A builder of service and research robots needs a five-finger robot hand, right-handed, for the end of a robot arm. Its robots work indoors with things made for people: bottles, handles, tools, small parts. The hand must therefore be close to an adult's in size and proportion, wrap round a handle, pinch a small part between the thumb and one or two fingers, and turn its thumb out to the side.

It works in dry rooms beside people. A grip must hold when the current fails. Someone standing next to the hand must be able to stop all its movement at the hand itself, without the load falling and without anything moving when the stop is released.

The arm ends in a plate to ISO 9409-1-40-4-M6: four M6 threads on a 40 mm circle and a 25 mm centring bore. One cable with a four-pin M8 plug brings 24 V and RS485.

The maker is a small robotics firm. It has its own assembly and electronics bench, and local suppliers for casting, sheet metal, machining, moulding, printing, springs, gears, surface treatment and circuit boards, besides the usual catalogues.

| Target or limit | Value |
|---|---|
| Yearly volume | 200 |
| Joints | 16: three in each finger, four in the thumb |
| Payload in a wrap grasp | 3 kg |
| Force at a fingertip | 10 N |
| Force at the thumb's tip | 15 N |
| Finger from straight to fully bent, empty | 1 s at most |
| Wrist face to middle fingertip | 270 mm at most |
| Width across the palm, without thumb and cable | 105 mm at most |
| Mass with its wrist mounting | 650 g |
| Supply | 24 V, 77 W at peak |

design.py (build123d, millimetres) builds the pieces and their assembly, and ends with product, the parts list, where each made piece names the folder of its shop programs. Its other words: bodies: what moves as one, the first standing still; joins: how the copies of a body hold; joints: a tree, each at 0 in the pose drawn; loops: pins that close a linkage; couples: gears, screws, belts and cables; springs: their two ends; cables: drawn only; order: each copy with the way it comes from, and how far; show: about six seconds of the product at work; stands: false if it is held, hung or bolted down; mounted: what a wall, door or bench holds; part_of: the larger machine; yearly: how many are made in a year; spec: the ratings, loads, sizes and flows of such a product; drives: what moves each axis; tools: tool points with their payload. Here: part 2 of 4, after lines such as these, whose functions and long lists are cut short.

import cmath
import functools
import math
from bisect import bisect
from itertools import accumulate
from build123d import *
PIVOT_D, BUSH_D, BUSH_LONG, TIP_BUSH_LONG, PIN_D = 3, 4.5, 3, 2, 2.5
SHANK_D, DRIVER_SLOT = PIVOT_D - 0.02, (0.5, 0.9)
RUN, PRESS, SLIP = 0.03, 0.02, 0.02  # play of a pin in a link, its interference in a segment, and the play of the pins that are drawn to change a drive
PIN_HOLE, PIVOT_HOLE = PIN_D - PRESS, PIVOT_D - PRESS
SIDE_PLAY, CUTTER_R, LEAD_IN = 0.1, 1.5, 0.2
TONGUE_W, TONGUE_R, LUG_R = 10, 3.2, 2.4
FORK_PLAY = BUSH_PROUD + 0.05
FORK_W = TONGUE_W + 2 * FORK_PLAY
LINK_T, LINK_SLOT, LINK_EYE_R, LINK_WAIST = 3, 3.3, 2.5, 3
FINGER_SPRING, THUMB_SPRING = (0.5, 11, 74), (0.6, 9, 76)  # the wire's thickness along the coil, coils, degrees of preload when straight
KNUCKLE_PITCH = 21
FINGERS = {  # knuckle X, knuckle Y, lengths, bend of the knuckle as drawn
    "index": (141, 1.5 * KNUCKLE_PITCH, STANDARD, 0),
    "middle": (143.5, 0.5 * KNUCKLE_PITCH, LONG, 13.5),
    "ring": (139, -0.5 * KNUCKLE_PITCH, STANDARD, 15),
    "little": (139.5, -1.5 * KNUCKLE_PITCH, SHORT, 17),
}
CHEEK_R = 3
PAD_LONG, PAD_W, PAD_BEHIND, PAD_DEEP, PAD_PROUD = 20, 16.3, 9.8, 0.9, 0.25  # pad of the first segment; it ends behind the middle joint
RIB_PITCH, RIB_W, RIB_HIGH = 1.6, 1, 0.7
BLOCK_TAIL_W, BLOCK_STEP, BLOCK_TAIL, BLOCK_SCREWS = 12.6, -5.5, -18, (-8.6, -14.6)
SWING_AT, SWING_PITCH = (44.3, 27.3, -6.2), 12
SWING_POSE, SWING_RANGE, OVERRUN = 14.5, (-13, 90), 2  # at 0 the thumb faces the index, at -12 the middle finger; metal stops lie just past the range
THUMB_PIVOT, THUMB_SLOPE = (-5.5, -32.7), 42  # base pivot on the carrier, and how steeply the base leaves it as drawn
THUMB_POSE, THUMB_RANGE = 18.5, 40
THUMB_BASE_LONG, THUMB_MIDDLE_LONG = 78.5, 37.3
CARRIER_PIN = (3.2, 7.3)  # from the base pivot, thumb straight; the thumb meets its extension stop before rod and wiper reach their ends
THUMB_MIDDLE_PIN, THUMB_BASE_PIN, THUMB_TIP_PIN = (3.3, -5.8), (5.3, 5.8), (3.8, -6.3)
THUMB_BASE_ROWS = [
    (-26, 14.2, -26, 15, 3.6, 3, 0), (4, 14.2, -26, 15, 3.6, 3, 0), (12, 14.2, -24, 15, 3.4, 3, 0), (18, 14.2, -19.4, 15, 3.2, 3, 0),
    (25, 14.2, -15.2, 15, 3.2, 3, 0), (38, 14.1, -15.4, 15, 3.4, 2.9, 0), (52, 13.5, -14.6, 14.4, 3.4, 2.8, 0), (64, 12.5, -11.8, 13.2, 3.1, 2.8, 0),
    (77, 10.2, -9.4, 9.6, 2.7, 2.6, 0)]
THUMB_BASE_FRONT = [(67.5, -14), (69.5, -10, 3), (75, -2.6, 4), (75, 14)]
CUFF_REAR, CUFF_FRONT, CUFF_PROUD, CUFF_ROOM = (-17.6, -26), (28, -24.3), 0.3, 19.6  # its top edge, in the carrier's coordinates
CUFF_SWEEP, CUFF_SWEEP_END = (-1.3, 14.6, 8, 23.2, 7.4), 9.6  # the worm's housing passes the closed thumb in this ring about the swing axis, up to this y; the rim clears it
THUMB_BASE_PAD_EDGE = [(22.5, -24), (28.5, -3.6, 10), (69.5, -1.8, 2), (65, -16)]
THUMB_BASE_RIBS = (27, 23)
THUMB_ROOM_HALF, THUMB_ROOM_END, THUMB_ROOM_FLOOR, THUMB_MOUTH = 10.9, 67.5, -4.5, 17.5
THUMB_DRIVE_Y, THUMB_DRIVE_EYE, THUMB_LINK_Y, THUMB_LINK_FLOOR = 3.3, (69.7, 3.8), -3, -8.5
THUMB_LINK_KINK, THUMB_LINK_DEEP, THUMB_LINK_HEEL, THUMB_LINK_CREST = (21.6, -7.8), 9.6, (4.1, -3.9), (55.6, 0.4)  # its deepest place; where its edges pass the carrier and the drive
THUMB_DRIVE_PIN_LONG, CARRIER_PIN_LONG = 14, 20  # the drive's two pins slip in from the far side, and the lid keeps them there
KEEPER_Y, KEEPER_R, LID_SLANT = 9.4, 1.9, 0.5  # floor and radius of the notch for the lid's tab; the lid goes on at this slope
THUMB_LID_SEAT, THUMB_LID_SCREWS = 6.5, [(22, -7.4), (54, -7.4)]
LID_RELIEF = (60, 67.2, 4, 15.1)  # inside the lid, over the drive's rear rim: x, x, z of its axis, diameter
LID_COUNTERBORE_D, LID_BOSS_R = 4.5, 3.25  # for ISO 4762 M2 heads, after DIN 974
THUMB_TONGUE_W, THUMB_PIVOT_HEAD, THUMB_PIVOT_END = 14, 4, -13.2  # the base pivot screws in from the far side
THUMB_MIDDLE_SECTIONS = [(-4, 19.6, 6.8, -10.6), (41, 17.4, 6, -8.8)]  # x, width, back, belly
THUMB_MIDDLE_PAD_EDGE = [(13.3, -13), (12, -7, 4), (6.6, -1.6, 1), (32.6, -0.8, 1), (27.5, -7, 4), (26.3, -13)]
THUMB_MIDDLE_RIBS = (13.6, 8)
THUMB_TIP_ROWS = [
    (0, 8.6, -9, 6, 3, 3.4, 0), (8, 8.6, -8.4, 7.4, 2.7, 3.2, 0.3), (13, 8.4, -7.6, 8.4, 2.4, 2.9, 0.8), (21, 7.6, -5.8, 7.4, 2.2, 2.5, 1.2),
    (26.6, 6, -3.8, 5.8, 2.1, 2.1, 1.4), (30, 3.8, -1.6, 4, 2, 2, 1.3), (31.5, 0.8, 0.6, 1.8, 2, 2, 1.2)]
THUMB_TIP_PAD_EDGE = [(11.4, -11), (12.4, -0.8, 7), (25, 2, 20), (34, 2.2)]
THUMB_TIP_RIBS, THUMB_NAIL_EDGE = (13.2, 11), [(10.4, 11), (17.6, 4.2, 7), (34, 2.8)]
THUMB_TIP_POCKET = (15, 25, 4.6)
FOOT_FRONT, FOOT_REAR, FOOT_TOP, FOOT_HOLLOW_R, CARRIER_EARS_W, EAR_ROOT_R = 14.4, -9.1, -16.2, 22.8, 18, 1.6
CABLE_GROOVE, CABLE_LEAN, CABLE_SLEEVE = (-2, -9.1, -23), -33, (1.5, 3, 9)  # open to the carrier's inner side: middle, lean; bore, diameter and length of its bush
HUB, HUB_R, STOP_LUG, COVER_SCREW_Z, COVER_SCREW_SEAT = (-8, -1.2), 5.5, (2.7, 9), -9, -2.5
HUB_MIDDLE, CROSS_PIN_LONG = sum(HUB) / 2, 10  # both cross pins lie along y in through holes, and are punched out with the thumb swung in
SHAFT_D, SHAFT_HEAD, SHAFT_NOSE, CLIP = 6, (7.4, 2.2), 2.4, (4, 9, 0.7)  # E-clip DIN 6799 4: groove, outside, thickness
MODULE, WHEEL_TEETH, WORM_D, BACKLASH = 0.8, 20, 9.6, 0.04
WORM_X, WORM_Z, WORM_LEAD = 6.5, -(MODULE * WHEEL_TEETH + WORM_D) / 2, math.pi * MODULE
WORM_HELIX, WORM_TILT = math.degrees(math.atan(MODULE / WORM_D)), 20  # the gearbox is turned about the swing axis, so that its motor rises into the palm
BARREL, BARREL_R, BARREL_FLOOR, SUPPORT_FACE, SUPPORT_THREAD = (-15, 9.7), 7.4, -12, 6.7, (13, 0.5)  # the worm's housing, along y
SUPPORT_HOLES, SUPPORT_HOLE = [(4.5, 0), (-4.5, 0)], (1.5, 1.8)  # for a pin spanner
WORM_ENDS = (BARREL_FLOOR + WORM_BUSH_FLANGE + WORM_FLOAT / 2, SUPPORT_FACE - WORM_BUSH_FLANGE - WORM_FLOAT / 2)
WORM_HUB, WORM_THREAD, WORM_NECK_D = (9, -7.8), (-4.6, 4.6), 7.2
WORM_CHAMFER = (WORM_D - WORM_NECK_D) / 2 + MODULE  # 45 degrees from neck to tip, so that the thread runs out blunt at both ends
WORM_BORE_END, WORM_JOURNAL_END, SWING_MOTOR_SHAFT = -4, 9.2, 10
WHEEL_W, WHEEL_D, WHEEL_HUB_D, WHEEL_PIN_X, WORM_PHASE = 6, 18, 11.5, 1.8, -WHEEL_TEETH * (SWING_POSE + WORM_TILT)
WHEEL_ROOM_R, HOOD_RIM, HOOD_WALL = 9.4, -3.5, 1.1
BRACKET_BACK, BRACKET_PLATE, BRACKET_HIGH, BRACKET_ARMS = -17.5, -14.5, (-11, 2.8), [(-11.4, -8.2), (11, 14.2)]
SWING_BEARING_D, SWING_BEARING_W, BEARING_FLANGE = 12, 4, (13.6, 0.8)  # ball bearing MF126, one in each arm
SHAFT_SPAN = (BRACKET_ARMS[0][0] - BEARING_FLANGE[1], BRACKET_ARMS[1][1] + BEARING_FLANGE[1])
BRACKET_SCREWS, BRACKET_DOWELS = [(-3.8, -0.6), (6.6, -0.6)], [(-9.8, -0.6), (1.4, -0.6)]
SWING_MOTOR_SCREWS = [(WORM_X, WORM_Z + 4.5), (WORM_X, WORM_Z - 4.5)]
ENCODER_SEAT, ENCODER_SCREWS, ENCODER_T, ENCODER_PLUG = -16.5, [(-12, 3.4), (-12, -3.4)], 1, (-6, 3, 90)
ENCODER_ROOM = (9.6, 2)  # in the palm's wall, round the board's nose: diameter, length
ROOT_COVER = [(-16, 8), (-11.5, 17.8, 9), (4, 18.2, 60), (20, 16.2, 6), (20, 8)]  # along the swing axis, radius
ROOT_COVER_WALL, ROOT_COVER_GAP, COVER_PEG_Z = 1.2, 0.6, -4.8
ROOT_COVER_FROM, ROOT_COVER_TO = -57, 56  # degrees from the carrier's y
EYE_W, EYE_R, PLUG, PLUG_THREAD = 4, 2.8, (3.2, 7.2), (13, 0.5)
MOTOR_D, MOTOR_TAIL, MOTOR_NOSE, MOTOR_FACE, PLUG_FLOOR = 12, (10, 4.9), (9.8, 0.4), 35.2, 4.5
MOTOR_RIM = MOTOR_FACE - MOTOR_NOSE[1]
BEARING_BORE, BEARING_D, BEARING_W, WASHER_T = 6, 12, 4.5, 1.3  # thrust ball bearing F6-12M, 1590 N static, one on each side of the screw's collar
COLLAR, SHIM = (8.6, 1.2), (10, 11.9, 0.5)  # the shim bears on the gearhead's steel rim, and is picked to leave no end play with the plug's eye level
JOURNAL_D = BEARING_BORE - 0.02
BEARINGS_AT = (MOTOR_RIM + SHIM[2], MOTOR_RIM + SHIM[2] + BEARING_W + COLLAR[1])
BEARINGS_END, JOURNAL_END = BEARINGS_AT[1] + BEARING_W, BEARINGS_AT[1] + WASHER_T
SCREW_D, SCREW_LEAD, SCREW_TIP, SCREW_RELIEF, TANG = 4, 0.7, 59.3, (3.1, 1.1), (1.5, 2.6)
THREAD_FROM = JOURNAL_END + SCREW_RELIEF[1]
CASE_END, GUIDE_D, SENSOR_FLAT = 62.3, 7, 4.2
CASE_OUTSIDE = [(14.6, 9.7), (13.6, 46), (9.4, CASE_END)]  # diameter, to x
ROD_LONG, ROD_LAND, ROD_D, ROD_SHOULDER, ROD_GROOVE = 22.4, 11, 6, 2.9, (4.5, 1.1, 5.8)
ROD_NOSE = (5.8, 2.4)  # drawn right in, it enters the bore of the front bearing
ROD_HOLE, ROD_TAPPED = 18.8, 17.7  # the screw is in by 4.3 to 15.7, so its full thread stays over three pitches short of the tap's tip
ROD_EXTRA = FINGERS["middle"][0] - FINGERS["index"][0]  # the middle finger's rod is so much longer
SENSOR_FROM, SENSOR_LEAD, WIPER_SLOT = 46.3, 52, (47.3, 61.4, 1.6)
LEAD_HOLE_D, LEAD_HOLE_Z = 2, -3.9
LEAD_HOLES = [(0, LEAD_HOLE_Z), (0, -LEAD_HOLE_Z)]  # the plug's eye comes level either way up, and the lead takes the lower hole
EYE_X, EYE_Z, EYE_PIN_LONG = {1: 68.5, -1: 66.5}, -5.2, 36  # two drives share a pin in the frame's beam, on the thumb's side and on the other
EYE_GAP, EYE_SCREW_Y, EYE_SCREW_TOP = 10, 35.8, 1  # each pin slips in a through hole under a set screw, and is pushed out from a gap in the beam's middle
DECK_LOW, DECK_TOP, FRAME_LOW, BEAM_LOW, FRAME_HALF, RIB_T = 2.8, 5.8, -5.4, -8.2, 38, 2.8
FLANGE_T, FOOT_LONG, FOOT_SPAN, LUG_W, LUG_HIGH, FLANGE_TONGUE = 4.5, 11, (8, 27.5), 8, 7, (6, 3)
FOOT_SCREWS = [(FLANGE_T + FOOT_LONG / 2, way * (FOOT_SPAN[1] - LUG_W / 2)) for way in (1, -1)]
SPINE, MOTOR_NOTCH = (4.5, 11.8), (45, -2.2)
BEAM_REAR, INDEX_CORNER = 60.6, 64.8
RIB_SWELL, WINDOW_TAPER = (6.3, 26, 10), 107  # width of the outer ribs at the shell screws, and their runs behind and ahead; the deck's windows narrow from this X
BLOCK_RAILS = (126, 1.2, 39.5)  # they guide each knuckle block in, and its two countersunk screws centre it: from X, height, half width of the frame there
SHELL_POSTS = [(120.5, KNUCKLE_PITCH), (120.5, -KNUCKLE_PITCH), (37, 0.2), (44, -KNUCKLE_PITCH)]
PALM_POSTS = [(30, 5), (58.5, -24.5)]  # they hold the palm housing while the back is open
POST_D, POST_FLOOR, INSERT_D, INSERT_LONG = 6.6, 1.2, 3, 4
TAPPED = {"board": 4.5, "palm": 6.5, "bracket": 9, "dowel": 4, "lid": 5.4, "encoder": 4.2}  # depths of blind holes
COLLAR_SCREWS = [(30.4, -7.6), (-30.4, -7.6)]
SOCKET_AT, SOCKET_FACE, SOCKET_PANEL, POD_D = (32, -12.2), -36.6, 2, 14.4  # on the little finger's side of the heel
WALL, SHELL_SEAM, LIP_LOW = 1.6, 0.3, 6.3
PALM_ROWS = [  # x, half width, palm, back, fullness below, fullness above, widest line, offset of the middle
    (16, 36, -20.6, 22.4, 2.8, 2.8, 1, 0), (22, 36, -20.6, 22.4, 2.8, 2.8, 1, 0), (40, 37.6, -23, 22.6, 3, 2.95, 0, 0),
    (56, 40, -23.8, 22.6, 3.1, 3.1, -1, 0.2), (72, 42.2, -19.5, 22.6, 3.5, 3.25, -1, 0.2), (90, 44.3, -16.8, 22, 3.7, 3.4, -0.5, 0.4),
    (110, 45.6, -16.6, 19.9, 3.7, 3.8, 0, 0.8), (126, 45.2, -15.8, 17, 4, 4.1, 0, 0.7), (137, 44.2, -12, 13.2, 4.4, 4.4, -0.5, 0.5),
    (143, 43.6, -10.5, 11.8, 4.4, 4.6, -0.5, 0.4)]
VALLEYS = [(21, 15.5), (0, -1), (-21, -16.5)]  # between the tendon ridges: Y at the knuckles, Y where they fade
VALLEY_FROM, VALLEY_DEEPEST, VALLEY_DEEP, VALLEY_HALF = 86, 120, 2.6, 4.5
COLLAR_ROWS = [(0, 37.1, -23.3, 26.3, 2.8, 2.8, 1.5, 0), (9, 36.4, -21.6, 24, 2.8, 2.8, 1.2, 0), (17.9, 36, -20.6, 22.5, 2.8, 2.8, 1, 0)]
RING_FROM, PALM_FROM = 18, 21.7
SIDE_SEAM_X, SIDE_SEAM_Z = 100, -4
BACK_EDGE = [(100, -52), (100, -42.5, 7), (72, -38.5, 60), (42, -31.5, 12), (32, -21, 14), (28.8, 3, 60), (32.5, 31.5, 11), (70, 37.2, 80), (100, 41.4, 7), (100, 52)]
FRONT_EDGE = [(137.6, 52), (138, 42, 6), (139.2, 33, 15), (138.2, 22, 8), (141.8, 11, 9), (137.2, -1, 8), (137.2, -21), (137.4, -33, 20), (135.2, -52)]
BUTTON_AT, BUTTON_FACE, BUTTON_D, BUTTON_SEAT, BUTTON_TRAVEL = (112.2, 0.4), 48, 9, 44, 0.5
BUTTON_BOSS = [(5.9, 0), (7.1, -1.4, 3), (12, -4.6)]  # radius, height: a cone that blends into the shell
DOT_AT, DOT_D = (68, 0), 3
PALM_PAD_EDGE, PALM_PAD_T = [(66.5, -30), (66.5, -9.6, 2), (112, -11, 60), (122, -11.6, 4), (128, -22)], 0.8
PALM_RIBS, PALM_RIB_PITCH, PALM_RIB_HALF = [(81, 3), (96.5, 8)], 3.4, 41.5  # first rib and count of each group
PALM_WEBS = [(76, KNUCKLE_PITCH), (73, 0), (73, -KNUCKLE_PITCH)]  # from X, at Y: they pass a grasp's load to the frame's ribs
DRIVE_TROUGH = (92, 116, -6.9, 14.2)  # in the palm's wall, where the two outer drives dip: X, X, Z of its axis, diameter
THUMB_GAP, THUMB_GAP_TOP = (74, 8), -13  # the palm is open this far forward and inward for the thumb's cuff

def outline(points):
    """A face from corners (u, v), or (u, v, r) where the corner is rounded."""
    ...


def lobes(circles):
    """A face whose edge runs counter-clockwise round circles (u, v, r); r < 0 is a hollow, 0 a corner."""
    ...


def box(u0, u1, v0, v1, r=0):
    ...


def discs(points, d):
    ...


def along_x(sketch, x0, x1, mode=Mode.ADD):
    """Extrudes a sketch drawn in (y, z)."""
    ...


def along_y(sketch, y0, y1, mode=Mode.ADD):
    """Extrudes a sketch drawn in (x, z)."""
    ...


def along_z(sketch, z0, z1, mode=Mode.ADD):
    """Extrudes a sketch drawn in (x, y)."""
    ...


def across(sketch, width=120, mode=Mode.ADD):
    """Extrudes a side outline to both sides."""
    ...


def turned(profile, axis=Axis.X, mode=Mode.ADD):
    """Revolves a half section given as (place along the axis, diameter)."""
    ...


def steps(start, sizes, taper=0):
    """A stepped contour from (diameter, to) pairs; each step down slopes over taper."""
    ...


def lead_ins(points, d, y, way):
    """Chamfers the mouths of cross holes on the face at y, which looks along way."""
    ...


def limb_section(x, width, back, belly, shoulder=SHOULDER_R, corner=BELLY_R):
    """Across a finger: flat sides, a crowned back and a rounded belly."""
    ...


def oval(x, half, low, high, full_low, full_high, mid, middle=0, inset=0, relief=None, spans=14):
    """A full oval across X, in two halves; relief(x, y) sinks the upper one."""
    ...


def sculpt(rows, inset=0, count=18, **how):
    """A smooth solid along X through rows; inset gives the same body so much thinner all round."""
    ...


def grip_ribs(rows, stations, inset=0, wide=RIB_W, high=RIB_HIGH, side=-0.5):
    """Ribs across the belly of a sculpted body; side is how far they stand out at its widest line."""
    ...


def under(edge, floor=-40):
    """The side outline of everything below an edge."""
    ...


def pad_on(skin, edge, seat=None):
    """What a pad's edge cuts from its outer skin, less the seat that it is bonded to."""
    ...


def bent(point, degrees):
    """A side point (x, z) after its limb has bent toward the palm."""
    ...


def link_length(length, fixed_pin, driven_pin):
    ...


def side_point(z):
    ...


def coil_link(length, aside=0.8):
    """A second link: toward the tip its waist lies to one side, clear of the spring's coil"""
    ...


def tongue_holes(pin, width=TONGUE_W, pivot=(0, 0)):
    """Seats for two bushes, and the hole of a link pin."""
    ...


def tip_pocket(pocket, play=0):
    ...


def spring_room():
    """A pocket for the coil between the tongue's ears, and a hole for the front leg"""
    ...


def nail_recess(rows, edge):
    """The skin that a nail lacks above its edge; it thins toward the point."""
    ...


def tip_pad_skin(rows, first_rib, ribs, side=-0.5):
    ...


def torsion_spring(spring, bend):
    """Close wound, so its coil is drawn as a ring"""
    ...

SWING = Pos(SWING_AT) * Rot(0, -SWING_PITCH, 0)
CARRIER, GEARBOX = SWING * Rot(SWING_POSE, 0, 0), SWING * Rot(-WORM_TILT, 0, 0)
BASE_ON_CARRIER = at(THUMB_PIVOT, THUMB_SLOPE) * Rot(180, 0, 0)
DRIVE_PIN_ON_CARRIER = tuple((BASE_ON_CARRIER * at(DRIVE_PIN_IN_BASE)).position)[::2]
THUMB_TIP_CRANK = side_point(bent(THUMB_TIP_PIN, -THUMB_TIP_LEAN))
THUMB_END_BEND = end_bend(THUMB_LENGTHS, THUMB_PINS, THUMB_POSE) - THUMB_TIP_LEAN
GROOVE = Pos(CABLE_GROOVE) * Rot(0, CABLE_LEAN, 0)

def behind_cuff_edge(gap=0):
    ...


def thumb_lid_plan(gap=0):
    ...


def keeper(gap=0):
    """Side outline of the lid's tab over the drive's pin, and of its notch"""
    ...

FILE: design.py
def make_thumb_lid():
    *relief, relief_z, relief_d = LID_RELIEF
    with BuildPart() as room:
        add(sculpt(THUMB_BASE_ROWS, 1.1))
        along_x(discs([(THUMB_DRIVE_Y, relief_z)], relief_d), *relief)
        along_z([lobes([(x, y, LID_BOSS_R), (x - LID_BOSS_R, -16, 0), (x + LID_BOSS_R, -16, 0)]) for x, y in THUMB_LID_SCREWS], 0, 20, Mode.SUBTRACT)
        along_x(box(-20, 20, -20, 20), THUMB_BASE_FRONT[-1][0] - 1.1, 90, Mode.SUBTRACT)
        along_y(keeper(), KEEPER_Y - 0.4, 20, Mode.SUBTRACT)
        along_z(box(-10, CARRIER_PIN[0] + PIN_D, CARRIER_PIN_LONG - THUMB_ROOM_HALF + 2 * FORK_PLAY, 20), 0, 20, Mode.SUBTRACT)  # a cheek at the carrier pin's end
    with BuildPart() as extent:
        along_z(thumb_lid_plan(0.2), THUMB_LID_SEAT, 20)
        along_y(keeper(0.2), KEEPER_Y, 20)
    with BuildPart() as lid:
        add(sculpt(THUMB_BASE_ROWS))
        add(room.part, mode=Mode.SUBTRACT)
        add(extent.part, mode=Mode.INTERSECT)
        across(behind_cuff_edge(0.2), mode=Mode.SUBTRACT)
        with Locations(Plane.XY.offset(THUMB_LID_SEAT + 9)), Locations(*THUMB_LID_SCREWS):
            CounterBoreHole(1.15, LID_COUNTERBORE_D / 2, 7, 12)
    return lid.part


def make_thumb_cuff():
    half, rear, front = THUMB_ROOM_HALF + 0.15, CUFF_REAR[0], CUFF_FRONT[0]
    closed = BASE_ON_CARRIER * Rot(0, THUMB_RANGE - THUMB_POSE, 0)
    with BuildPart() as swept:
        revolve(box(*CUFF_SWEEP), Axis.X)
        along_y(box(-30, 30, -30, 0), -30, CUFF_SWEEP_END, Mode.INTERSECT)
    with BuildPart() as plan:
        across(under([CUFF_REAR, CUFF_FRONT], -70))
        along_z(outline([(rear, -16, 10), (front, -16, 9), (front, 16, 9), (rear, 16, 10)]), -70, 0, Mode.INTERSECT)
    with BuildPart() as room:
        along_z(outline([(rear + 1.6, -half, 4), (CUFF_ROOM, -half, 7), (CUFF_ROOM, half, 7), (rear + 1.6, half, 4)]), -40, 0)
        add(BASE_ON_CARRIER * Pos(THUMB_MOUTH - 1.1, -20, -40) * Solid.make_box(40, 40, 80), mode=Mode.SUBTRACT)
    with BuildPart() as cuff:
        across(behind_cuff_edge())
        along_z(box(8, THUMB_MOUTH - 0.05, 1.5 - THUMB_ROOM_HALF, THUMB_ROOM_HALF - 1.5, 3), -30, -11.5)  # lines the mouth of the base
        add(sculpt(THUMB_BASE_ROWS, -CUFF_PROUD), mode=Mode.INTERSECT)
        add(BASE_ON_CARRIER.inverse() * plan.part, mode=Mode.INTERSECT)
        add(BASE_ON_CARRIER.inverse() * room.part, mode=Mode.SUBTRACT)
        along_x(box(-8.5, 8.5, 0, 12, 3), -4.4, 10, Mode.SUBTRACT)
        add(closed.inverse() * swept.part, mode=Mode.SUBTRACT)
    return cuff.part


def thumb_base_pad_skin():
    first, count = THUMB_BASE_RIBS
    with BuildPart() as skin:
        add(sculpt(THUMB_BASE_ROWS, -PAD_PROUD))
        add(grip_ribs(THUMB_BASE_ROWS, [first + k * RIB_PITCH for k in range(count)], -PAD_PROUD))
    return skin.part


def make_thumb_base_pad():
    with BuildPart() as rebate:  # clears the cutter's radius in the recess
        add(sculpt(THUMB_BASE_ROWS, PAD_DEEP - 0.3))
        across(Face(under(THUMB_BASE_PAD_EDGE).outer_wire().offset_2d(-1)), mode=Mode.SUBTRACT)
    with BuildPart() as pad:
        add(pad_on(thumb_base_pad_skin(), THUMB_BASE_PAD_EDGE, sculpt(THUMB_BASE_ROWS, PAD_DEEP)))
        add(rebate.part, mode=Mode.SUBTRACT)
    return pad.part


def thumb_middle_section(x, inset=0, rib=0):
    (x0, *rear), (x1, *front) = THUMB_MIDDLE_SECTIONS
    width, back, belly = (a + (b - a) * (x - x0) / (x1 - x0) for a, b in zip(rear, front))
    return limb_section(x, width - 2 * inset - 1.5 * rib, back - inset - rib, belly + inset - rib, 3, 5.5 - inset)


def thumb_middle_body(inset=0):
    return Solid.make_loft([thumb_middle_section(s[0], inset).outer_wire() for s in THUMB_MIDDLE_SECTIONS], True)


def make_thumb_middle():
    joint, fork, pin = THUMB_MIDDLE_LONG, THUMB_TONGUE_W / 2 + FORK_PLAY, THUMB_MIDDLE_PIN
    with BuildPart() as recess:
        across(under(THUMB_MIDDLE_PAD_EDGE))
        add(thumb_middle_body(PAD_DEEP), mode=Mode.SUBTRACT)
    with BuildPart() as middle:
        add(thumb_middle_body())
        across(lobes([(0, 0, CHEEK_R), (1.9, -7.6, 0), (9, -9.4, 0), (10.4, -12, 0), (28, -12, 0), (35.6, -7.6, -3.6), (joint, 0, 3.3), (joint + 1, 8, 0),
                      (9.6, 8, 0), (6.4, 4.6, -1.8)]), mode=Mode.INTERSECT)
        add(recess.part, mode=Mode.SUBTRACT)
        along_z(box(-8, 10.4, -fork, fork, CUTTER_R), -TONGUE_R - 0.3, 12, Mode.SUBTRACT)
        along_z(box(-8, pin[0] - LUG_R, -fork, fork, CUTTER_R), -14, 0, Mode.SUBTRACT)
        along_z(box(-8, 8.6, -6, 6, CUTTER_R), -14, pin[1] - LUG_R, Mode.SUBTRACT)
        along_z(box(-8, 8.6, THUMB_LINK_Y - LINK_SLOT / 2, THUMB_LINK_Y + LINK_SLOT / 2, CUTTER_R), -14, 0, Mode.SUBTRACT)
        along_z(box(7, 18, -LINK_SLOT / 2, LINK_SLOT / 2, CUTTER_R), -1.2, 12, Mode.SUBTRACT)
        along_x(box(-FORK_W / 2, FORK_W / 2, -7.6, 4.4, 2.6), 12.5, 45, Mode.SUBTRACT)  # round corners
        along_z(box(joint - 7.8, 45, -FORK_W / 2, FORK_W / 2, CUTTER_R), -14, TONGUE_R + 0.3, Mode.SUBTRACT)
        across(discs([(0, 0), (joint, 0)], PIVOT_HOLE), mode=Mode.SUBTRACT)
        along_y(discs([pin], PIN_HOLE), -7.6, 20, Mode.SUBTRACT)
    return middle.part


def thumb_middle_pad_skin():
    first, count = THUMB_MIDDLE_RIBS
    with BuildPart() as skin:
        add(thumb_middle_body(-PAD_PROUD))
        extrude([thumb_middle_section(first + k * RIB_PITCH, -PAD_PROUD, RIB_HIGH) for k in range(count)], RIB_W, dir=(1, 0, 0))
    return skin.part


def make_thumb_middle_pad():
    return pad_on(thumb_middle_pad_skin(), THUMB_MIDDLE_PAD_EDGE, thumb_middle_body(PAD_DEEP))


def make_thumb_tip():
    with BuildPart() as tip:
        add(sculpt(THUMB_TIP_ROWS))
        add(nail_recess(THUMB_TIP_ROWS, THUMB_NAIL_EDGE), mode=Mode.SUBTRACT)
        across(under(THUMB_TIP_PAD_EDGE), mode=Mode.SUBTRACT)
        across(outline([(-2, 9), (2.2, 9), (3.7, 0, 3), (10, -9), (10, -12), (-2, -12)]), mode=Mode.SUBTRACT)
        across(lobes([(0, 0, TONGUE_R), (*THUMB_TIP_PIN, LUG_R), (9.6, -6, 0), (9.6, 2.5, 0)]), TONGUE_W)
        along_z(box(-8, THUMB_TIP_PIN[0] + 4.2, -LINK_SLOT / 2, LINK_SLOT / 2, CUTTER_R), -12, TONGUE_R + 0.3, Mode.SUBTRACT)
        along_z(tip_pocket(THUMB_TIP_POCKET), -12, THUMB_TIP_POCKET[2], Mode.SUBTRACT)
        spring_room()
        tongue_holes(THUMB_TIP_PIN)
    return tip.part


def make_thumb_tip_pad():
    with BuildPart() as pad:
        add(pad_on(tip_pad_skin(THUMB_TIP_ROWS, *THUMB_TIP_RIBS), THUMB_TIP_PAD_EDGE))
        along_z(tip_pocket(THUMB_TIP_POCKET, 0.2), -1, 2.8)
    return pad.part


def make_thumb_first_link():
    """Kinked, so that it passes under the thumb's drive, and deepest where it is bent most: 50 N on the straight thumb's tip is 885 N in it, and 180 MPa."""
    length, (x, z), half = link_length(THUMB_BASE_LONG, CARRIER_PIN, THUMB_MIDDLE_PIN), THUMB_LINK_KINK, THUMB_LINK_DEEP / 2
    heel, crest, r = THUMB_LINK_HEEL, THUMB_LINK_CREST, 6
    with BuildPart() as link:
        extrude(lobes([(0, 0, LINK_EYE_R), (heel[0], heel[1] - r, -r), (x, z - half + r, r), (length - 4, -3.6, -1.5), (length, 0, LINK_EYE_R), (length - 4, 2.8, -1.5),
                       (crest[0], crest[1] - r, r), (x, z + half + r, -r)]), LINK_T, dir=(0, 0, 1))
        with Locations((0, 0), (length, 0)):
            Hole((PIN_D + RUN) / 2)
    return link.part


def make_thumb_second_link():
    return coil_link(link_length(THUMB_MIDDLE_LONG, THUMB_BASE_PIN, THUMB_TIP_CRANK), 1.4)


def make_thumb_spring():
    return torsion_spring(THUMB_SPRING, THUMB_END_BEND)


def make_thumb_carrier():
    half = THUMB_ROOM_HALF - FORK_PLAY
    with BuildPart() as carrier:
        across(lobes([(*THUMB_PIVOT, 3.6), (1, -27, 0), (FOOT_FRONT - 4, -22.6, 4), (FOOT_FRONT - 5.6, FOOT_TOP, 0), (-3, FOOT_TOP, 0), (FOOT_REAR, -26, 0)]), 2 * half)
        along_z(outline([(-20, -half), (FOOT_FRONT, -half, 7), (FOOT_FRONT, half, 7), (-20, half)]), -45, 0, Mode.INTERSECT)
        along_x(discs([(0, 0)], 2 * FOOT_HOLLOW_R), HUB[1], 20, Mode.SUBTRACT)  # it swings round the worm's housing
        across(lobes([(*DRIVE_PIN_ON_CARRIER, 2.6), (THUMB_PIVOT[0] - 0.9, THUMB_PIVOT[1] - 2.6, 0), (FOOT_REAR + 3, -28, 0), (FOOT_REAR, -28, 0)]), CARRIER_EARS_W)
        fillet(carrier.edges().filter_by(Axis.Y).sort_by_distance((THUMB_PIVOT[0], 0, THUMB_PIVOT[1] - 3.6))[0], EAR_ROOT_R)
        along_x(lobes([(0, 0, HUB_R), (-HUB_R, -24, 0), (HUB_R, -24, 0)]), *HUB)
        along_x(outline([(-HUB_R, 0), (0, 0), (0, HUB_R), (STOP_LUG[0] - HUB_R, HUB_R), (STOP_LUG[0] - HUB_R, STOP_LUG[1]), (-HUB_R, STOP_LUG[1])]), *HUB)
        for y in (-THUMB_DRIVE_Y, -THUMB_LINK_Y):
            along_z(box(-20, 20, y - LINK_SLOT / 2, y + LINK_SLOT / 2), -50, THUMB_PIVOT[1] - 3, Mode.SUBTRACT)
        lining = CABLE_SLEEVE[1] / 2 + 0.03
        extrude(GROOVE * lobes([(0, 0, lining), (-lining, -5, 0), (lining, -5, 0)]), 9, both=True, mode=Mode.SUBTRACT)
        across(discs([THUMB_PIVOT], BUSH_D) + discs([DRIVE_PIN_ON_CARRIER], PIN_D + SLIP), mode=Mode.SUBTRACT)
        for way in (1, -1):
            lead_ins([THUMB_PIVOT], BUSH_D, way * half, way)
        along_x(discs([(0, 0)], SHAFT_D), -20, 20, Mode.SUBTRACT)
        across(discs([(HUB_MIDDLE, 0)], PIN_HOLE), mode=Mode.SUBTRACT)
        lead_ins([(HUB_MIDDLE, 0)], PIN_HOLE, HUB_R, 1)
        across(discs([(HUB_MIDDLE, COVER_SCREW_Z)], 2.2), mode=Mode.SUBTRACT)
        along_y(discs([(HUB_MIDDLE, COVER_SCREW_Z)], 4.2), -HUB_R, COVER_SCREW_SEAT, Mode.SUBTRACT)
        along_y(discs([(HUB_MIDDLE, COVER_PEG_Z)], 2.2), HUB_R - 2.8, HUB_R, Mode.SUBTRACT)
    return carrier.part


def root_barrel(inset=0):
    """The body of revolution that the root cover is cut from."""
    (rear, _), shoulder, crown, nose, (front, _) = ROOT_COVER
    profile = [(rear + inset, 0), (rear + inset, ROOT_COVER[0][1]), (shoulder[0] + inset, shoulder[1] - inset, shoulder[2] - inset),
               (crown[0], crown[1] - inset, crown[2] - inset), (nose[0] - inset, nose[1] - inset, nose[2] - inset), (front - inset, 0)]
    return Solid.revolve(outline(profile), 360, Axis.X)


def make_root_cover():
    edge = [cmath.rect(40, math.radians(a)) for a in (ROOT_COVER_FROM, 0, ROOT_COVER_TO)]
    with BuildPart() as cover:
        add(root_barrel())
        add(root_barrel(ROOT_COVER_WALL), mode=Mode.SUBTRACT)
        along_x(outline([(0, 0), *((p.real, p.imag) for p in edge)]), -30, 30, Mode.INTERSECT)
        along_x(discs([(0, 0)], 2 * ROOT_COVER[0][1]), -30, 30, Mode.SUBTRACT)
        along_y(lobes([(HUB_MIDDLE, COVER_SCREW_Z, 3), (HUB_MIDDLE, COVER_PEG_Z, 1.6)]), HUB_R, 13.5)
        along_y(discs([(HUB_MIDDLE, COVER_PEG_Z)], 2), HUB_R - 2.5, HUB_R)  # keeps it from turning on its screw
        along_y(discs([(HUB_MIDDLE, COVER_SCREW_Z)], 3), HUB_R, HUB_R + 5.5, Mode.SUBTRACT)
    return cover.part

# ---------------------------------------------------------------- shells


def valleys(x, y):
    """How far the back sinks between the tendon ridges."""
    if x <= VALLEY_FROM:
        return 0
    t = (x - VALLEY_FROM) / (VALLEY_DEEPEST - VALLEY_FROM)
    deep = VALLEY_DEEP * math.sin(t * math.pi / 2) ** 2 if t < 1 else VALLEY_DEEP * (1 - 0.8 * (t - 1) ** 2)
    return sum(deep * math.exp(-(((y - fade - (knuckle - fade) * min(t / 1.5, 1)) / VALLEY_HALF) ** 2)) for knuckle, fade in VALLEYS)


@functools.cache
def palm_body(inset=0):
    return sculpt(PALM_ROWS, inset, 26, relief=valleys, spans=28)


@functools.cache
def palm_skin():
    """The whole wall of the palm with its posts and openings; three shells are cut from it."""
    x, z = BUTTON_AT
    with BuildPart() as room:
        add(palm_body(WALL))
        along_z(discs(SHELL_POSTS + PALM_POSTS, POST_D), -30, FRAME_LOW, Mode.SUBTRACT)
        along_z([box(start, SHELL_POSTS[0][0], y - WALL / 2, y + WALL / 2) for start, y in PALM_WEBS], -30, FRAME_LOW, Mode.SUBTRACT)
        along_z(discs(SHELL_POSTS, POST_D - 0.6), DECK_TOP, 30, Mode.SUBTRACT)
        along_z(discs([DOT_AT], 2 * DOT_D), 17, 30, Mode.SUBTRACT)
    with BuildPart() as skin:
        add(palm_body())
        revolve(Pos(x, BUTTON_FACE, z) * outline([(0, 0), *BUTTON_BOSS, (0, BUTTON_BOSS[-1][1])]), Axis((x, 0, z), (0, 1, 0)))
        add(room.part, mode=Mode.SUBTRACT)
        along_z(outline([(PALM_FROM, -52), (PALM_FROM, 52), *FRONT_EDGE]), -40, 40, Mode.INTERSECT)
        add(SWING * root_barrel(-ROOT_COVER_GAP), mode=Mode.SUBTRACT)
        along_y(discs([BUTTON_AT], BUTTON_D + 0.2), 35, 55, Mode.SUBTRACT)
        along_y(discs([BUTTON_AT], BUTTON_D + 2.6), 35, BUTTON_SEAT, Mode.SUBTRACT)
    return skin.part


def back_plan(shift=0):
    """Plan of the back shell; shift moves its edge outward."""
    edge = [(x - shift, y + shift * math.copysign(abs(y) > 25, y), *r) for x, y, *r in BACK_EDGE]
    return outline([*edge, (150, edge[-1][1]), (150, edge[0][1])])


def make_back_shell():
    with BuildPart() as lip:  # the upper housing is bonded to it
        add(palm_body(WALL - 0.6))
        along_z(back_plan(-0.3), LIP_LOW, 40, Mode.INTERSECT)
        add(palm_body(WALL + 0.1))
        add(palm_body(WALL + 1.2), mode=Mode.SUBTRACT)
        along_z(back_plan(2.2) - back_plan(-2), LIP_LOW, 40, Mode.INTERSECT)
        add(SWING * root_barrel(-ROOT_COVER_GAP - 0.2), mode=Mode.SUBTRACT)
    with BuildPart() as shell:
        add(palm_skin())
        along_z(back_plan(), SHELL_SEAM / 2, 40, Mode.INTERSECT)
        add(lip.part)
        along_z(discs([DOT_AT], DOT_D + 0.3), 0, 40, Mode.SUBTRACT)
        along_z(discs(SHELL_POSTS, INSERT_D), 0, DECK_TOP + INSERT_LONG + 1.2, Mode.SUBTRACT)
    return shell.part


def make_upper_housing():
    with BuildPart() as housing:
        add(palm_skin())
        across(box(0, SIDE_SEAM_X, SIDE_SEAM_Z + SHELL_SEAM, 40, 1.5), mode=Mode.INTERSECT)
        along_z(back_plan(SHELL_SEAM), -10, 40, Mode.SUBTRACT)
    return housing.part


def thumb_gap():
    return box(SWING_AT[0] - 8, THUMB_GAP[0], THUMB_GAP[1], 52, 9)


def make_palm_housing():
    (pod_x, pod_z), seat, (*trough, trough_z, trough_d) = SOCKET_AT, SOCKET_FACE + SOCKET_PANEL, DRIVE_TROUGH
    with BuildPart() as pod:  # a flat seat for the wrist socket
        along_y(discs([SOCKET_AT], POD_D), SOCKET_FACE, -20)
        add(palm_body(WALL / 2), mode=Mode.SUBTRACT)
        along_y(discs([SOCKET_AT], POD_D), SOCKET_FACE, seat + 3)
    with BuildPart() as encoder_room:
        along_x(discs([(0, 0)], ENCODER_ROOM[0]), ENCODER_SEAT - ENCODER_ROOM[1], ENCODER_SEAT)
    with BuildPart() as housing:
        add(palm_skin())
        add(pod.part)
        add(SWING * encoder_room.part, mode=Mode.SUBTRACT)
        along_y(discs([SOCKET_AT], 10.6)[0] & box(pod_x - 6, pod_x + 6, pod_z - 4.7, pod_z + 4.7), seat, -10, Mode.SUBTRACT)
        along_y(discs([SOCKET_AT], 8.3), SOCKET_FACE, seat, Mode.SUBTRACT)
        across(under([(0, SIDE_SEAM_Z), (SIDE_SEAM_X, SIDE_SEAM_Z, 1.8), (SIDE_SEAM_X, -SHELL_SEAM / 2), (150, -SHELL_SEAM / 2)]), mode=Mode.INTERSECT)
        along_z(thumb_gap(), -40, THUMB_GAP_TOP, Mode.SUBTRACT)
        along_x(discs([(FINGERS[name][1], trough_z) for name in ("index", "little")], trough_d), *trough, Mode.SUBTRACT)
        for x, y, *_ in FINGERS.values():  # the front edge is cut back for the closed fingers
            along_y(outline([(x - 6.4, -7), (x - 8.4, -8.6), (x - 10.4, -11.6), (x - 10.4, -25), (x + 10, -25), (x + 10, -7)]), y - 8.9, y + 8.9, Mode.SUBTRACT)
            along_z(box(x - 13, x + 10, y - 5.5, y + 5.5, 3), -25, -7, Mode.SUBTRACT)
        along_z(discs(SHELL_POSTS + PALM_POSTS, 4.2), -30, FRAME_LOW - POST_FLOOR, Mode.SUBTRACT)
        along_z(discs(SHELL_POSTS + PALM_POSTS, 2.3), -30, 0, Mode.SUBTRACT)
    return housing.part


def neck(x, inset=0):
    return Face(oval(x, *PALM_ROWS[0][1:], inset=inset, spans=28))


def make_collar():
    with BuildPart() as room:
        add(sculpt(COLLAR_ROWS, WALL, 5, spans=28))
        along_x(box(-50, 50, -50, 50), RING_FROM - 3, 30, Mode.SUBTRACT)
        along_x(discs(COLLAR_SCREWS, 6.6), FLANGE_T, RING_FROM, Mode.SUBTRACT)
        extrude(neck(RING_FROM - 4, WALL + 1.4), 12, dir=(1, 0, 0))
    with BuildPart() as collar:
        add(sculpt(COLLAR_ROWS, count=5, spans=28))
        extrude(neck(RING_FROM - 1, WALL + 0.2), PALM_FROM + 2.8 - RING_FROM, dir=(1, 0, 0))  # spigot
        add(room.part, mode=Mode.SUBTRACT)
        along_x(discs(COLLAR_SCREWS, INSERT_D), FLANGE_T, FLANGE_T + INSERT_LONG + 1.2, Mode.SUBTRACT)
        along_x(discs(MOUNT_HOLES, 10.4), FLANGE_T, 30, Mode.SUBTRACT)  # the arm's four M6 screws pass here
        along_x([box(y - 5.2, y + 5.2, z - 8, z + 8) for y, z in MOUNT_HOLES], COLLAR_ROWS[-1][0], 30, Mode.SUBTRACT)
        along_z(discs(FOOT_SCREWS, 7.6), -30, FRAME_LOW, Mode.SUBTRACT)  # and here the two that hold the hand
    return collar.part


def make_collar_ring():
    with BuildPart() as ring:
        extrude(neck(RING_FROM) - neck(RING_FROM, WALL), PALM_FROM - SHELL_SEAM - RING_FROM, dir=(1, 0, 0))
    return ring.part


def palm_pad_skin():
    with BuildPart() as ribs:
        add(grip_ribs(PALM_ROWS, [first + k * PALM_RIB_PITCH for first, count in PALM_RIBS for k in range(count)], -PALM_PAD_T, 2, 2, 1.6))
        along_z(box(0, 150, -PALM_RIB_HALF, PALM_RIB_HALF), -40, 0, Mode.INTERSECT)
    with BuildPart() as skin:
        add(palm_body(-PALM_PAD_T))
        add(ribs.part)
    return skin.part


def make_palm_pad():
    with BuildPart() as pad:
        add(pad_on(palm_pad_skin(), PALM_PAD_EDGE, palm_body()))
        along_z(thumb_gap(), -40, THUMB_GAP_TOP, Mode.SUBTRACT)
        along_z(discs(SHELL_POSTS[:2], 4.4), -40, 0, Mode.SUBTRACT)
    return pad.part


# ---------------------------------------------------------------- linear drive

CASE_INSIDE = [(PLUG_THREAD[0], PLUG[1] + 0.6), (PLUG_THREAD[0] - PLUG_THREAD[1], PLUG[1] + 2), (MOTOR_D + 0.05, MOTOR_RIM + 0.2),
               (BEARING_D, BEARINGS_END), (GUIDE_D, CASE_END)]
SCREW_CONTOUR = [(MOTOR_FACE + 0.2, BEARING_BORE - 0.5), *steps(MOTOR_FACE + 0.45, [
    (JOURNAL_D, BEARINGS_AT[1] - COLLAR[1]), (COLLAR[0], BEARINGS_AT[1]), (JOURNAL_D, JOURNAL_END), (SCREW_RELIEF[0], THREAD_FROM),
    (SCREW_D, SCREW_TIP - 0.45)]), (SCREW_TIP, SCREW_RELIEF[0])]


def make_drive_case():
    with BuildPart() as case:
        turned([*steps(PLUG[0], CASE_OUTSIDE, 1.4), *reversed(steps(PLUG[0], CASE_INSIDE))])
        along_z(box(SENSOR_FROM, CASE_END + 1, -6, 6), SENSOR_FLAT, 8, Mode.SUBTRACT)
        along_z(box(*WIPER_SLOT[:2], -WIPER_SLOT[2] / 2, WIPER_SLOT[2] / 2, WIPER_SLOT[2] / 2 - 0.01), 2, 8, Mode.SUBTRACT)
    return case.part


def make_drive_plug():
    d = PLUG_THREAD[0]
    with BuildPart() as plug:
        turned([(PLUG[0], 0), (PLUG[0], d - 0.6), (PLUG[0] + 0.3, d), (PLUG[1] - 0.3, d), (PLUG[1], d - 0.6), (PLUG[1], MOTOR_TAIL[0] + 0.1),
                (PLUG_FLOOR, MOTOR_TAIL[0] + 0.1), (PLUG_FLOOR, 0)])
        across(lobes([(0, 0, EYE_R), (PLUG[0], -EYE_R, 0), (PLUG[0], EYE_R, 0)]), EYE_W)
        across(discs([(0, 0)], PIVOT_D + RUN), mode=Mode.SUBTRACT)
        along_x(discs(LEAD_HOLES, LEAD_HOLE_D), 0, 10, Mode.SUBTRACT)
    return plug.part


def make_lead_screw():
    with BuildPart() as screw:
        turned([(SCREW_CONTOUR[0][0], 0), *SCREW_CONTOUR, (SCREW_TIP, 0)])
        along_x(box(-4, 4, -TANG[0] / 2 - 0.05, TANG[0] / 2 + 0.05), MOTOR_FACE, MOTOR_FACE + TANG[1] + 0.3, Mode.SUBTRACT)
    return screw.part


def rod_contour(extra):
    """From the nut end to the shoulder of the eye."""
    (offset, wide, root), (nose_d, nose), land = ROD_GROOVE, ROD_NOSE, GUIDE_D - 0.04
    groove = -ROD_LONG + offset
    return [(-ROD_LONG, nose_d - 0.6), (0.3 - ROD_LONG, nose_d), (nose - ROD_LONG, nose_d), (nose - ROD_LONG, land - 0.6), (nose + 0.3 - ROD_LONG, land),
            (groove, land), (groove, root), (groove + wide, root), (groove + wide, land),
            (ROD_LAND - ROD_LONG, land), (ROD_LAND - ROD_LONG + 0.5, ROD_D), (extra - ROD_SHOULDER, ROD_D)]


def push_rod(extra):
    shoulder = extra - ROD_SHOULDER
    with BuildPart() as rod:
        turned([(-ROD_LONG, 0), *rod_contour(extra), (shoulder, 0)])
        across(lobes([(extra, 0, LUG_R), (shoulder, LUG_R, 0), (shoulder, -LUG_R, 0)]), LINK_T)
        across(discs([(extra, 0)], PIN_D + RUN), mode=Mode.SUBTRACT)
        along_x(discs([(0, 0)], SCREW_D), -ROD_LONG, ROD_TAPPED - ROD_LONG, Mode.SUBTRACT)
        along_x(discs([(0, 0)], SCREW_D - SCREW_LEAD), -ROD_LONG, ROD_HOLE - ROD_LONG, Mode.SUBTRACT)
    return rod.part


def make_push_rod():
    return push_rod(0)


def make_long_push_rod():
    return push_rod(ROD_EXTRA)


def make_drive_motor():
    with BuildPart() as motor:
        turned([(MOTOR_TAIL[1], 0), *steps(MOTOR_TAIL[1], [(MOTOR_TAIL[0], PLUG[1]), (MOTOR_D, MOTOR_RIM), (MOTOR_NOSE[0], MOTOR_FACE)]),
                (MOTOR_FACE, 7.4), (MOTOR_RIM, 7.4), (MOTOR_RIM, 3.06), (MOTOR_FACE - 4, 3.06), (MOTOR_FACE - 4, 0)])
    return motor.part


def make_drive_motor_shaft():
    with BuildPart() as shaft:
        along_x(discs([(0, 0)], 3), MOTOR_FACE - 3.9, MOTOR_FACE + TANG[1])
        along_x([box(-2, 2, TANG[0] / 2, 2), box(-2, 2, -2, -TANG[0] / 2)], MOTOR_FACE, MOTOR_FACE + 5, Mode.SUBTRACT)
    return shaft.part


def make_sensor_track():
    with BuildPart() as track:
        along_z(box(SENSOR_FROM + 0.1, CASE_END, -2.2, 2.2), SENSOR_FLAT, SENSOR_FLAT + 2.4)
        along_z(box(*WIPER_SLOT[:2], -1.3, 1.3), SENSOR_FLAT, SENSOR_FLAT + 1.3, Mode.SUBTRACT)
    return track.part


def make_sensor_wiper():
    x = -ROD_LONG + ROD_GROOVE[0] + ROD_GROOVE[1] / 2
    with BuildPart() as wiper:
        along_z(box(x - 1, x + 1, -1.2, 1.2), SENSOR_FLAT + 0.05, SENSOR_FLAT + 1.25)
        along_z(box(x - 0.52, x + 0.52, -0.7, 0.7), ROD_GROOVE[2] / 2 + 0.03, SENSOR_FLAT + 0.1)
    return wiper.part


# ---------------------------------------------------------------- thumb swing drive


def stop_ledge():
    """Across the swing axis: the carrier's arm meets its nose when swung in, the carrier's lug its top when swung out."""
    inward, outward = (WORM_TILT + end + past for end, past in zip(SWING_RANGE, (-OVERRUN, OVERRUN)))
    top = round(bent((-HUB_R, STOP_LUG[1]), -outward).imag, 2)
    nose = round(-HUB_R / math.cos(math.radians(inward)) - top * math.tan(math.radians(inward)), 2)
    return box(BRACKET_PLATE, nose, BRACKET_HIGH[0], top)


ENCODER_HOLES = [side_point(bent(point, -WORM_TILT)) for point in ENCODER_SCREWS]
WORM_SET_SCREW = (WORM_ENDS[0] + WORM_HUB[1]) / 2


def make_swing_bracket():
    """The worm's housing, with a trough for the wheel and two arms for the shaft."""
    (rear, rear_end), (front, front_end) = BRACKET_ARMS
    (low, high), (thread_d, pitch), axis = BRACKET_HIGH, SUPPORT_THREAD, [(WORM_X, WORM_Z)]
    boss, side, roof = SWING_BEARING_D / 2 + 1.6, WORM_X - BARREL_R, WORM_Z + thread_d / 2 + 0.3
    with BuildPart() as bracket:
        along_x(box(BRACKET_BACK, BRACKET_PLATE, low, high), ENCODER_SEAT, front_end)
        along_x(box(BRACKET_PLATE, -8, low, 1.4), ENCODER_SEAT, rear)
        for arm in BRACKET_ARMS:
            along_x(lobes([(0, 0, boss), (-9.4, high + 1.6, -1.6), (BRACKET_PLATE, high, 0), (BRACKET_PLATE, low, 0), (-4, low, 0)]), *arm)
        along_x(stop_ledge(), rear_end, side)
        along_y(outline([(side, HOOD_RIM), (side, WORM_Z - BARREL_R, BARREL_R), (front_end, WORM_Z - BARREL_R, BARREL_R), (front_end, HOOD_RIM)]), *BARREL)
        along_x(box(0, WHEEL_ROOM_R + HOOD_WALL, roof, HOOD_RIM), side, front_end)
        along_x(box(-20, BARREL[0], -25, roof), -20, 20, Mode.SUBTRACT)
        along_z(box(side + HOOD_WALL, front, -WHEEL_D / 2, WHEEL_D / 2, CUTTER_R), roof + 0.3, HOOD_RIM, Mode.SUBTRACT)
        along_z(box(side + HOOD_WALL, front, -7.3, 7.3, CUTTER_R), roof - 1.8, HOOD_RIM, Mode.SUBTRACT)
        along_x(discs([(0, 0)], SWING_BEARING_D), rear, front_end, Mode.SUBTRACT)
        along_x(discs(ENCODER_HOLES, 1.6), ENCODER_SEAT, ENCODER_SEAT + TAPPED["encoder"], Mode.SUBTRACT)
        along_y(discs(axis, thread_d - pitch), BARREL_FLOOR, BARREL[1], Mode.SUBTRACT)
        along_y(discs(axis, thread_d), SUPPORT_FACE - 1, BARREL[1], Mode.SUBTRACT)
        along_y(discs(axis, BUSH_D) + discs(SWING_MOTOR_SCREWS, 1.8), BARREL[0], BARREL_FLOOR, Mode.SUBTRACT)
        along_y(discs(SWING_MOTOR_SCREWS, 3.2), BARREL_FLOOR - 1.7, BARREL_FLOOR, Mode.SUBTRACT)
        along_z(discs([(WORM_X, WORM_SET_SCREW)], 2.1), WORM_Z, HOOD_RIM, Mode.SUBTRACT)  # the worm's set screw goes in here
        along_y(discs(BRACKET_SCREWS, 3.2), BRACKET_BACK, BRACKET_PLATE, Mode.SUBTRACT)
        along_y(discs(BRACKET_DOWELS, PIN_HOLE), BRACKET_BACK, BRACKET_BACK + TAPPED["dowel"], Mode.SUBTRACT)
    return bracket.part


def make_gear_hood():
    """It shuts the grease in over the wheel."""
    rear, front = WORM_X - BARREL_R, BRACKET_ARMS[1][0] - 0.1
    arch = lambda r: lobes([(0, 0, r), (-r, HOOD_RIM, 0), (r, HOOD_RIM, 0)])
    with BuildPart() as hood:
        along_x(arch(WHEEL_ROOM_R + HOOD_WALL), rear, front)
        along_x(arch(WHEEL_ROOM_R), rear + HOOD_WALL, front - HOOD_WALL, Mode.SUBTRACT)
        along_x(arch(WHEEL_HUB_D / 2 + 0.3), rear, WORM_X, Mode.SUBTRACT)
        along_x(arch(SHAFT_D / 2 + 0.3), WORM_X, front, Mode.SUBTRACT)
    return hood.part


def support_contour():
    (d, _), long = SUPPORT_THREAD, BARREL[1] - SUPPORT_FACE
    return [(0, d - 0.6), (0.3, d), (long - 0.3, d), (long, d - 0.6)]


def make_worm_support():
    """A threaded cap."""
    contour, (d, deep) = support_contour(), SUPPORT_HOLE
    end = contour[-1][0]
    with BuildPart() as support:
        turned([(0, BUSH_D), *contour, (end, BUSH_D)], Axis.Z)
        along_z(discs(SUPPORT_HOLES, d), end - deep, end, Mode.SUBTRACT)
    return support.part


def shaft_contour():
    """Its head lies behind one bearing and a clip ahead of the other, so no clamping force passes the balls."""
    (head_d, head), (groove, _, thick), (rear, front), journal = SHAFT_HEAD, CLIP, SHAFT_SPAN, SHAFT_D - 0.01
    return [*steps(rear - head, [(head_d, rear), (journal, front), (groove, front + thick + 0.05), (journal, front + SHAFT_NOSE - 0.3)]), (front + SHAFT_NOSE, journal - 0.6)]


def make_swing_shaft():
    contour = shaft_contour()
    with BuildPart() as shaft:
        turned([(contour[0][0], 0), *contour, (contour[-1][0], 0)])
        across(discs([(HUB_MIDDLE, 0), (WHEEL_PIN_X, 0)], PIN_HOLE), mode=Mode.SUBTRACT)
        along_x(discs([(0, 0)], 4.1), contour[0][0], contour[0][0] + 1.5, Mode.SUBTRACT)
    return shaft.part


def wheel_outline():
    """Involute teeth."""
    pitch = MODULE * WHEEL_TEETH / 2
    base, tip, root = pitch * math.cos(math.radians(20)), WHEEL_D / 2, pitch - 1.25 * MODULE
    involute = lambda r: math.tan(a := math.acos(min(1, base / r))) - a
    half = lambda r: (WORM_LEAD / 2 - BACKLASH) / (2 * pitch) + involute(pitch) - involute(r)
    radii, edges = [base + (tip - base) * k / 2 for k in range(3)], []
    for tooth in range(WHEEL_TEETH):
        middle = math.tau * tooth / WHEEL_TEETH
        point = lambda r, turn: side_point(cmath.rect(r, middle + turn))
        up, down = ([point(r, way * half(r)) for r in radii[::-way]] for way in (-1, 1))
        edges += [Edge.make_line(point(root, -half(root)), up[0]), Edge.make_three_point_arc(*up), Edge.make_three_point_arc(up[-1], point(tip, 0), down[0]),
                  Edge.make_three_point_arc(*down), Edge.make_line(down[-1], point(root, half(root))),
                  Edge.make_line(point(root, half(root)), point(root, math.tau / WHEEL_TEETH - half(root)))]
    return Face(Wire(edges))


def make_worm_wheel():
    """Throated, so that it bears on the worm along a line; its hollow flanks are drawn as helical ones"""
    twist = math.degrees(WHEEL_W * math.tan(math.radians(WORM_HELIX)) / (MODULE * WHEEL_TEETH / 2))
    ends = (HUB[1] + 0.1 - WORM_X, WHEEL_W / 2)
    with BuildPart() as wheel:
        add(Solid.extrude_linear_with_rotation(Pos(0, 0, -WHEEL_W / 2) * Rot(0, 0, -twist / 2) * wheel_outline(), (0, 0, 0), (0, 0, WHEEL_W), twist))
        Torus(-WORM_Z, WORM_D / 2 - MODULE, mode=Mode.SUBTRACT)
        along_z(discs([(0, 0)], WHEEL_HUB_D), *ends)
        along_z(discs([(0, 0)], SHAFT_D), *ends, Mode.SUBTRACT)
        across(discs([(0, WHEEL_PIN_X - WORM_X)], PIN_D), mode=Mode.SUBTRACT)
    return wheel.part


def worm_contour():
    (start, end), tip = WORM_THREAD, WORM_D + 2 * MODULE
    return [*steps(WORM_ENDS[0], [WORM_HUB, (WORM_NECK_D, start)]), (start + WORM_CHAMFER, tip), (end - WORM_CHAMFER, tip),
            *steps(end, [(WORM_NECK_D, WORM_ENDS[1]), (SHANK_D, WORM_JOURNAL_END)])]


def make_worm():
    root, out, flank = WORM_D / 2 - 1.25 * MODULE, WORM_D / 2 + MODULE + 0.1, math.tan(math.radians(20))
    half = lambda r: WORM_LEAD / 4 + (r - WORM_D / 2) * flank
    gap = Plane.XZ * outline([(root, -half(root)), (out, -half(out)), (out, half(out)), (root, half(root))])
    one_turn = Solid.sweep(gap, Wire([Edge.make_helix(WORM_LEAD, WORM_LEAD, root)]), is_frenet=True)
    with BuildPart() as worm:
        turned([(WORM_ENDS[0], 0), *worm_contour(), (WORM_JOURNAL_END, 0)], Axis.Z)
        for turn in range(-3, 3):
            add(Pos(0, 0, turn * WORM_LEAD) * Rot(0, 0, WORM_PHASE) * one_turn, mode=Mode.SUBTRACT)
        along_z(discs([(0, 0)], 3), WORM_ENDS[0], WORM_BORE_END, Mode.SUBTRACT)
        along_x(discs([(0, WORM_SET_SCREW)], 2), 0, 10, Mode.SUBTRACT)
    return worm.part


def make_swing_motor():
    """N20 gear motor; its face is at y = 0, and it lies behind it."""
    with BuildPart() as motor:
        along_y(box(-5, 5, -6, 6, 0.8), -9, 0)
        along_y(discs([(0, 0)], 12)[0] & box(-5, 5, -7, 7), -24, -9)
        along_y(discs([(0, 0)], 4), 0, 0.7)
        along_y(discs([(0, 0)], 3.06), -3, 1, Mode.SUBTRACT)
        along_y(discs([(0, z - WORM_Z) for _, z in SWING_MOTOR_SCREWS], 1.6), -2.6, 0, Mode.SUBTRACT)
    return motor.part


def make_swing_motor_shaft():
    with BuildPart() as shaft:
        along_y(discs([(0, 0)], 2.99), -2.9, SWING_MOTOR_SHAFT)
        along_y(box(-2, 2, 1, 2), 3.6, SWING_MOTOR_SHAFT, Mode.SUBTRACT)
    return shaft.part


def make_encoder_board():
    with BuildPart() as board:
        extrude(lobes([(0, 0, 4.3), (-8, 2.4, 3.6), (-14, 5, 1), (-14, -5, 1), (-8, -2.4, 3.6)]), ENCODER_T, dir=(0, 0, 1))
        with Locations(*ENCODER_SCREWS):
            Hole(0.9)
    return board.part


# ---------------------------------------------------------------- frame, flange and main board


def bracket_seat():
    """A plane across the sloping seat of the swing bracket on the frame's spine: x along the seat, y out of it."""
    back = Plane(GEARBOX * Pos(0, BRACKET_BACK, 0))
    up = Axis.X.direction.cross(back.y_dir)
    return Plane(back.origin, x_dir=back.y_dir.cross(up), z_dir=up)


def eye_of(y):
    """Where the drive of the finger at y is pinned, as (X, Z)."""
    return EYE_X[1 if y > 0 else -1], EYE_Z


def frame_plan():
    front, (rails, _, wide) = [], BLOCK_RAILS
    for x, y, *_ in reversed(FINGERS.values()):
        front += [(x + BLOCK_STEP, max(y - KNUCKLE_PITCH / 2, -wide)), (x + BLOCK_STEP, min(y + KNUCKLE_PITCH / 2, wide))]
    rail, foot, (inner, outer) = -KNUCKLE_PITCH - 2, FLANGE_T + FOOT_LONG, FOOT_SPAN
    return outline([*front, (rails - 2, wide), (rails - 6, FRAME_HALF, 6), (INDEX_CORNER, FRAME_HALF, 1), (INDEX_CORNER, 19, 3), (BEAM_REAR, SPINE[1], 3),
                    (foot + 4, SPINE[1], 3), (foot, 18, 3), (foot, outer, 2), (FLANGE_T, outer), (FLANGE_T, inner), (FLANGE_T + 5, inner, 3), (foot, SPINE[0], 3),
                    (BEAM_REAR, SPINE[0], 1.6), (BEAM_REAR, rail + 3.4, 3), (foot, rail + 3.4, 3), (FLANGE_T + 5, -inner, 2), (FLANGE_T, -inner), (FLANGE_T, -outer),
                    (foot, -outer, 2), (foot + 5, rail, 3), (BEAM_REAR - 9, rail, 6), (BEAM_REAR + 2, -FRAME_HALF, 2), (rails - 6, -FRAME_HALF, 6), (rails - 2, -wide)])


EYE_SCREWS = [(x, side * EYE_SCREW_Y) for side, x in EYE_X.items()]
BLOCK_HOLES = [(x + back, y) for x, y, *_ in FINGERS.values() for back in BLOCK_SCREWS]


def rib_swell(x, y):
    """A rib swells gently round the hole of a shell screw."""
    (wide, behind, ahead), half = RIB_SWELL, RIB_T / 2 - 0.1
    return outline([(x - behind, y - half), (x, y - wide / 2, 12), (x + ahead, y - half), (x + ahead, y + half), (x, y + wide / 2, 12), (x - behind, y + half)])
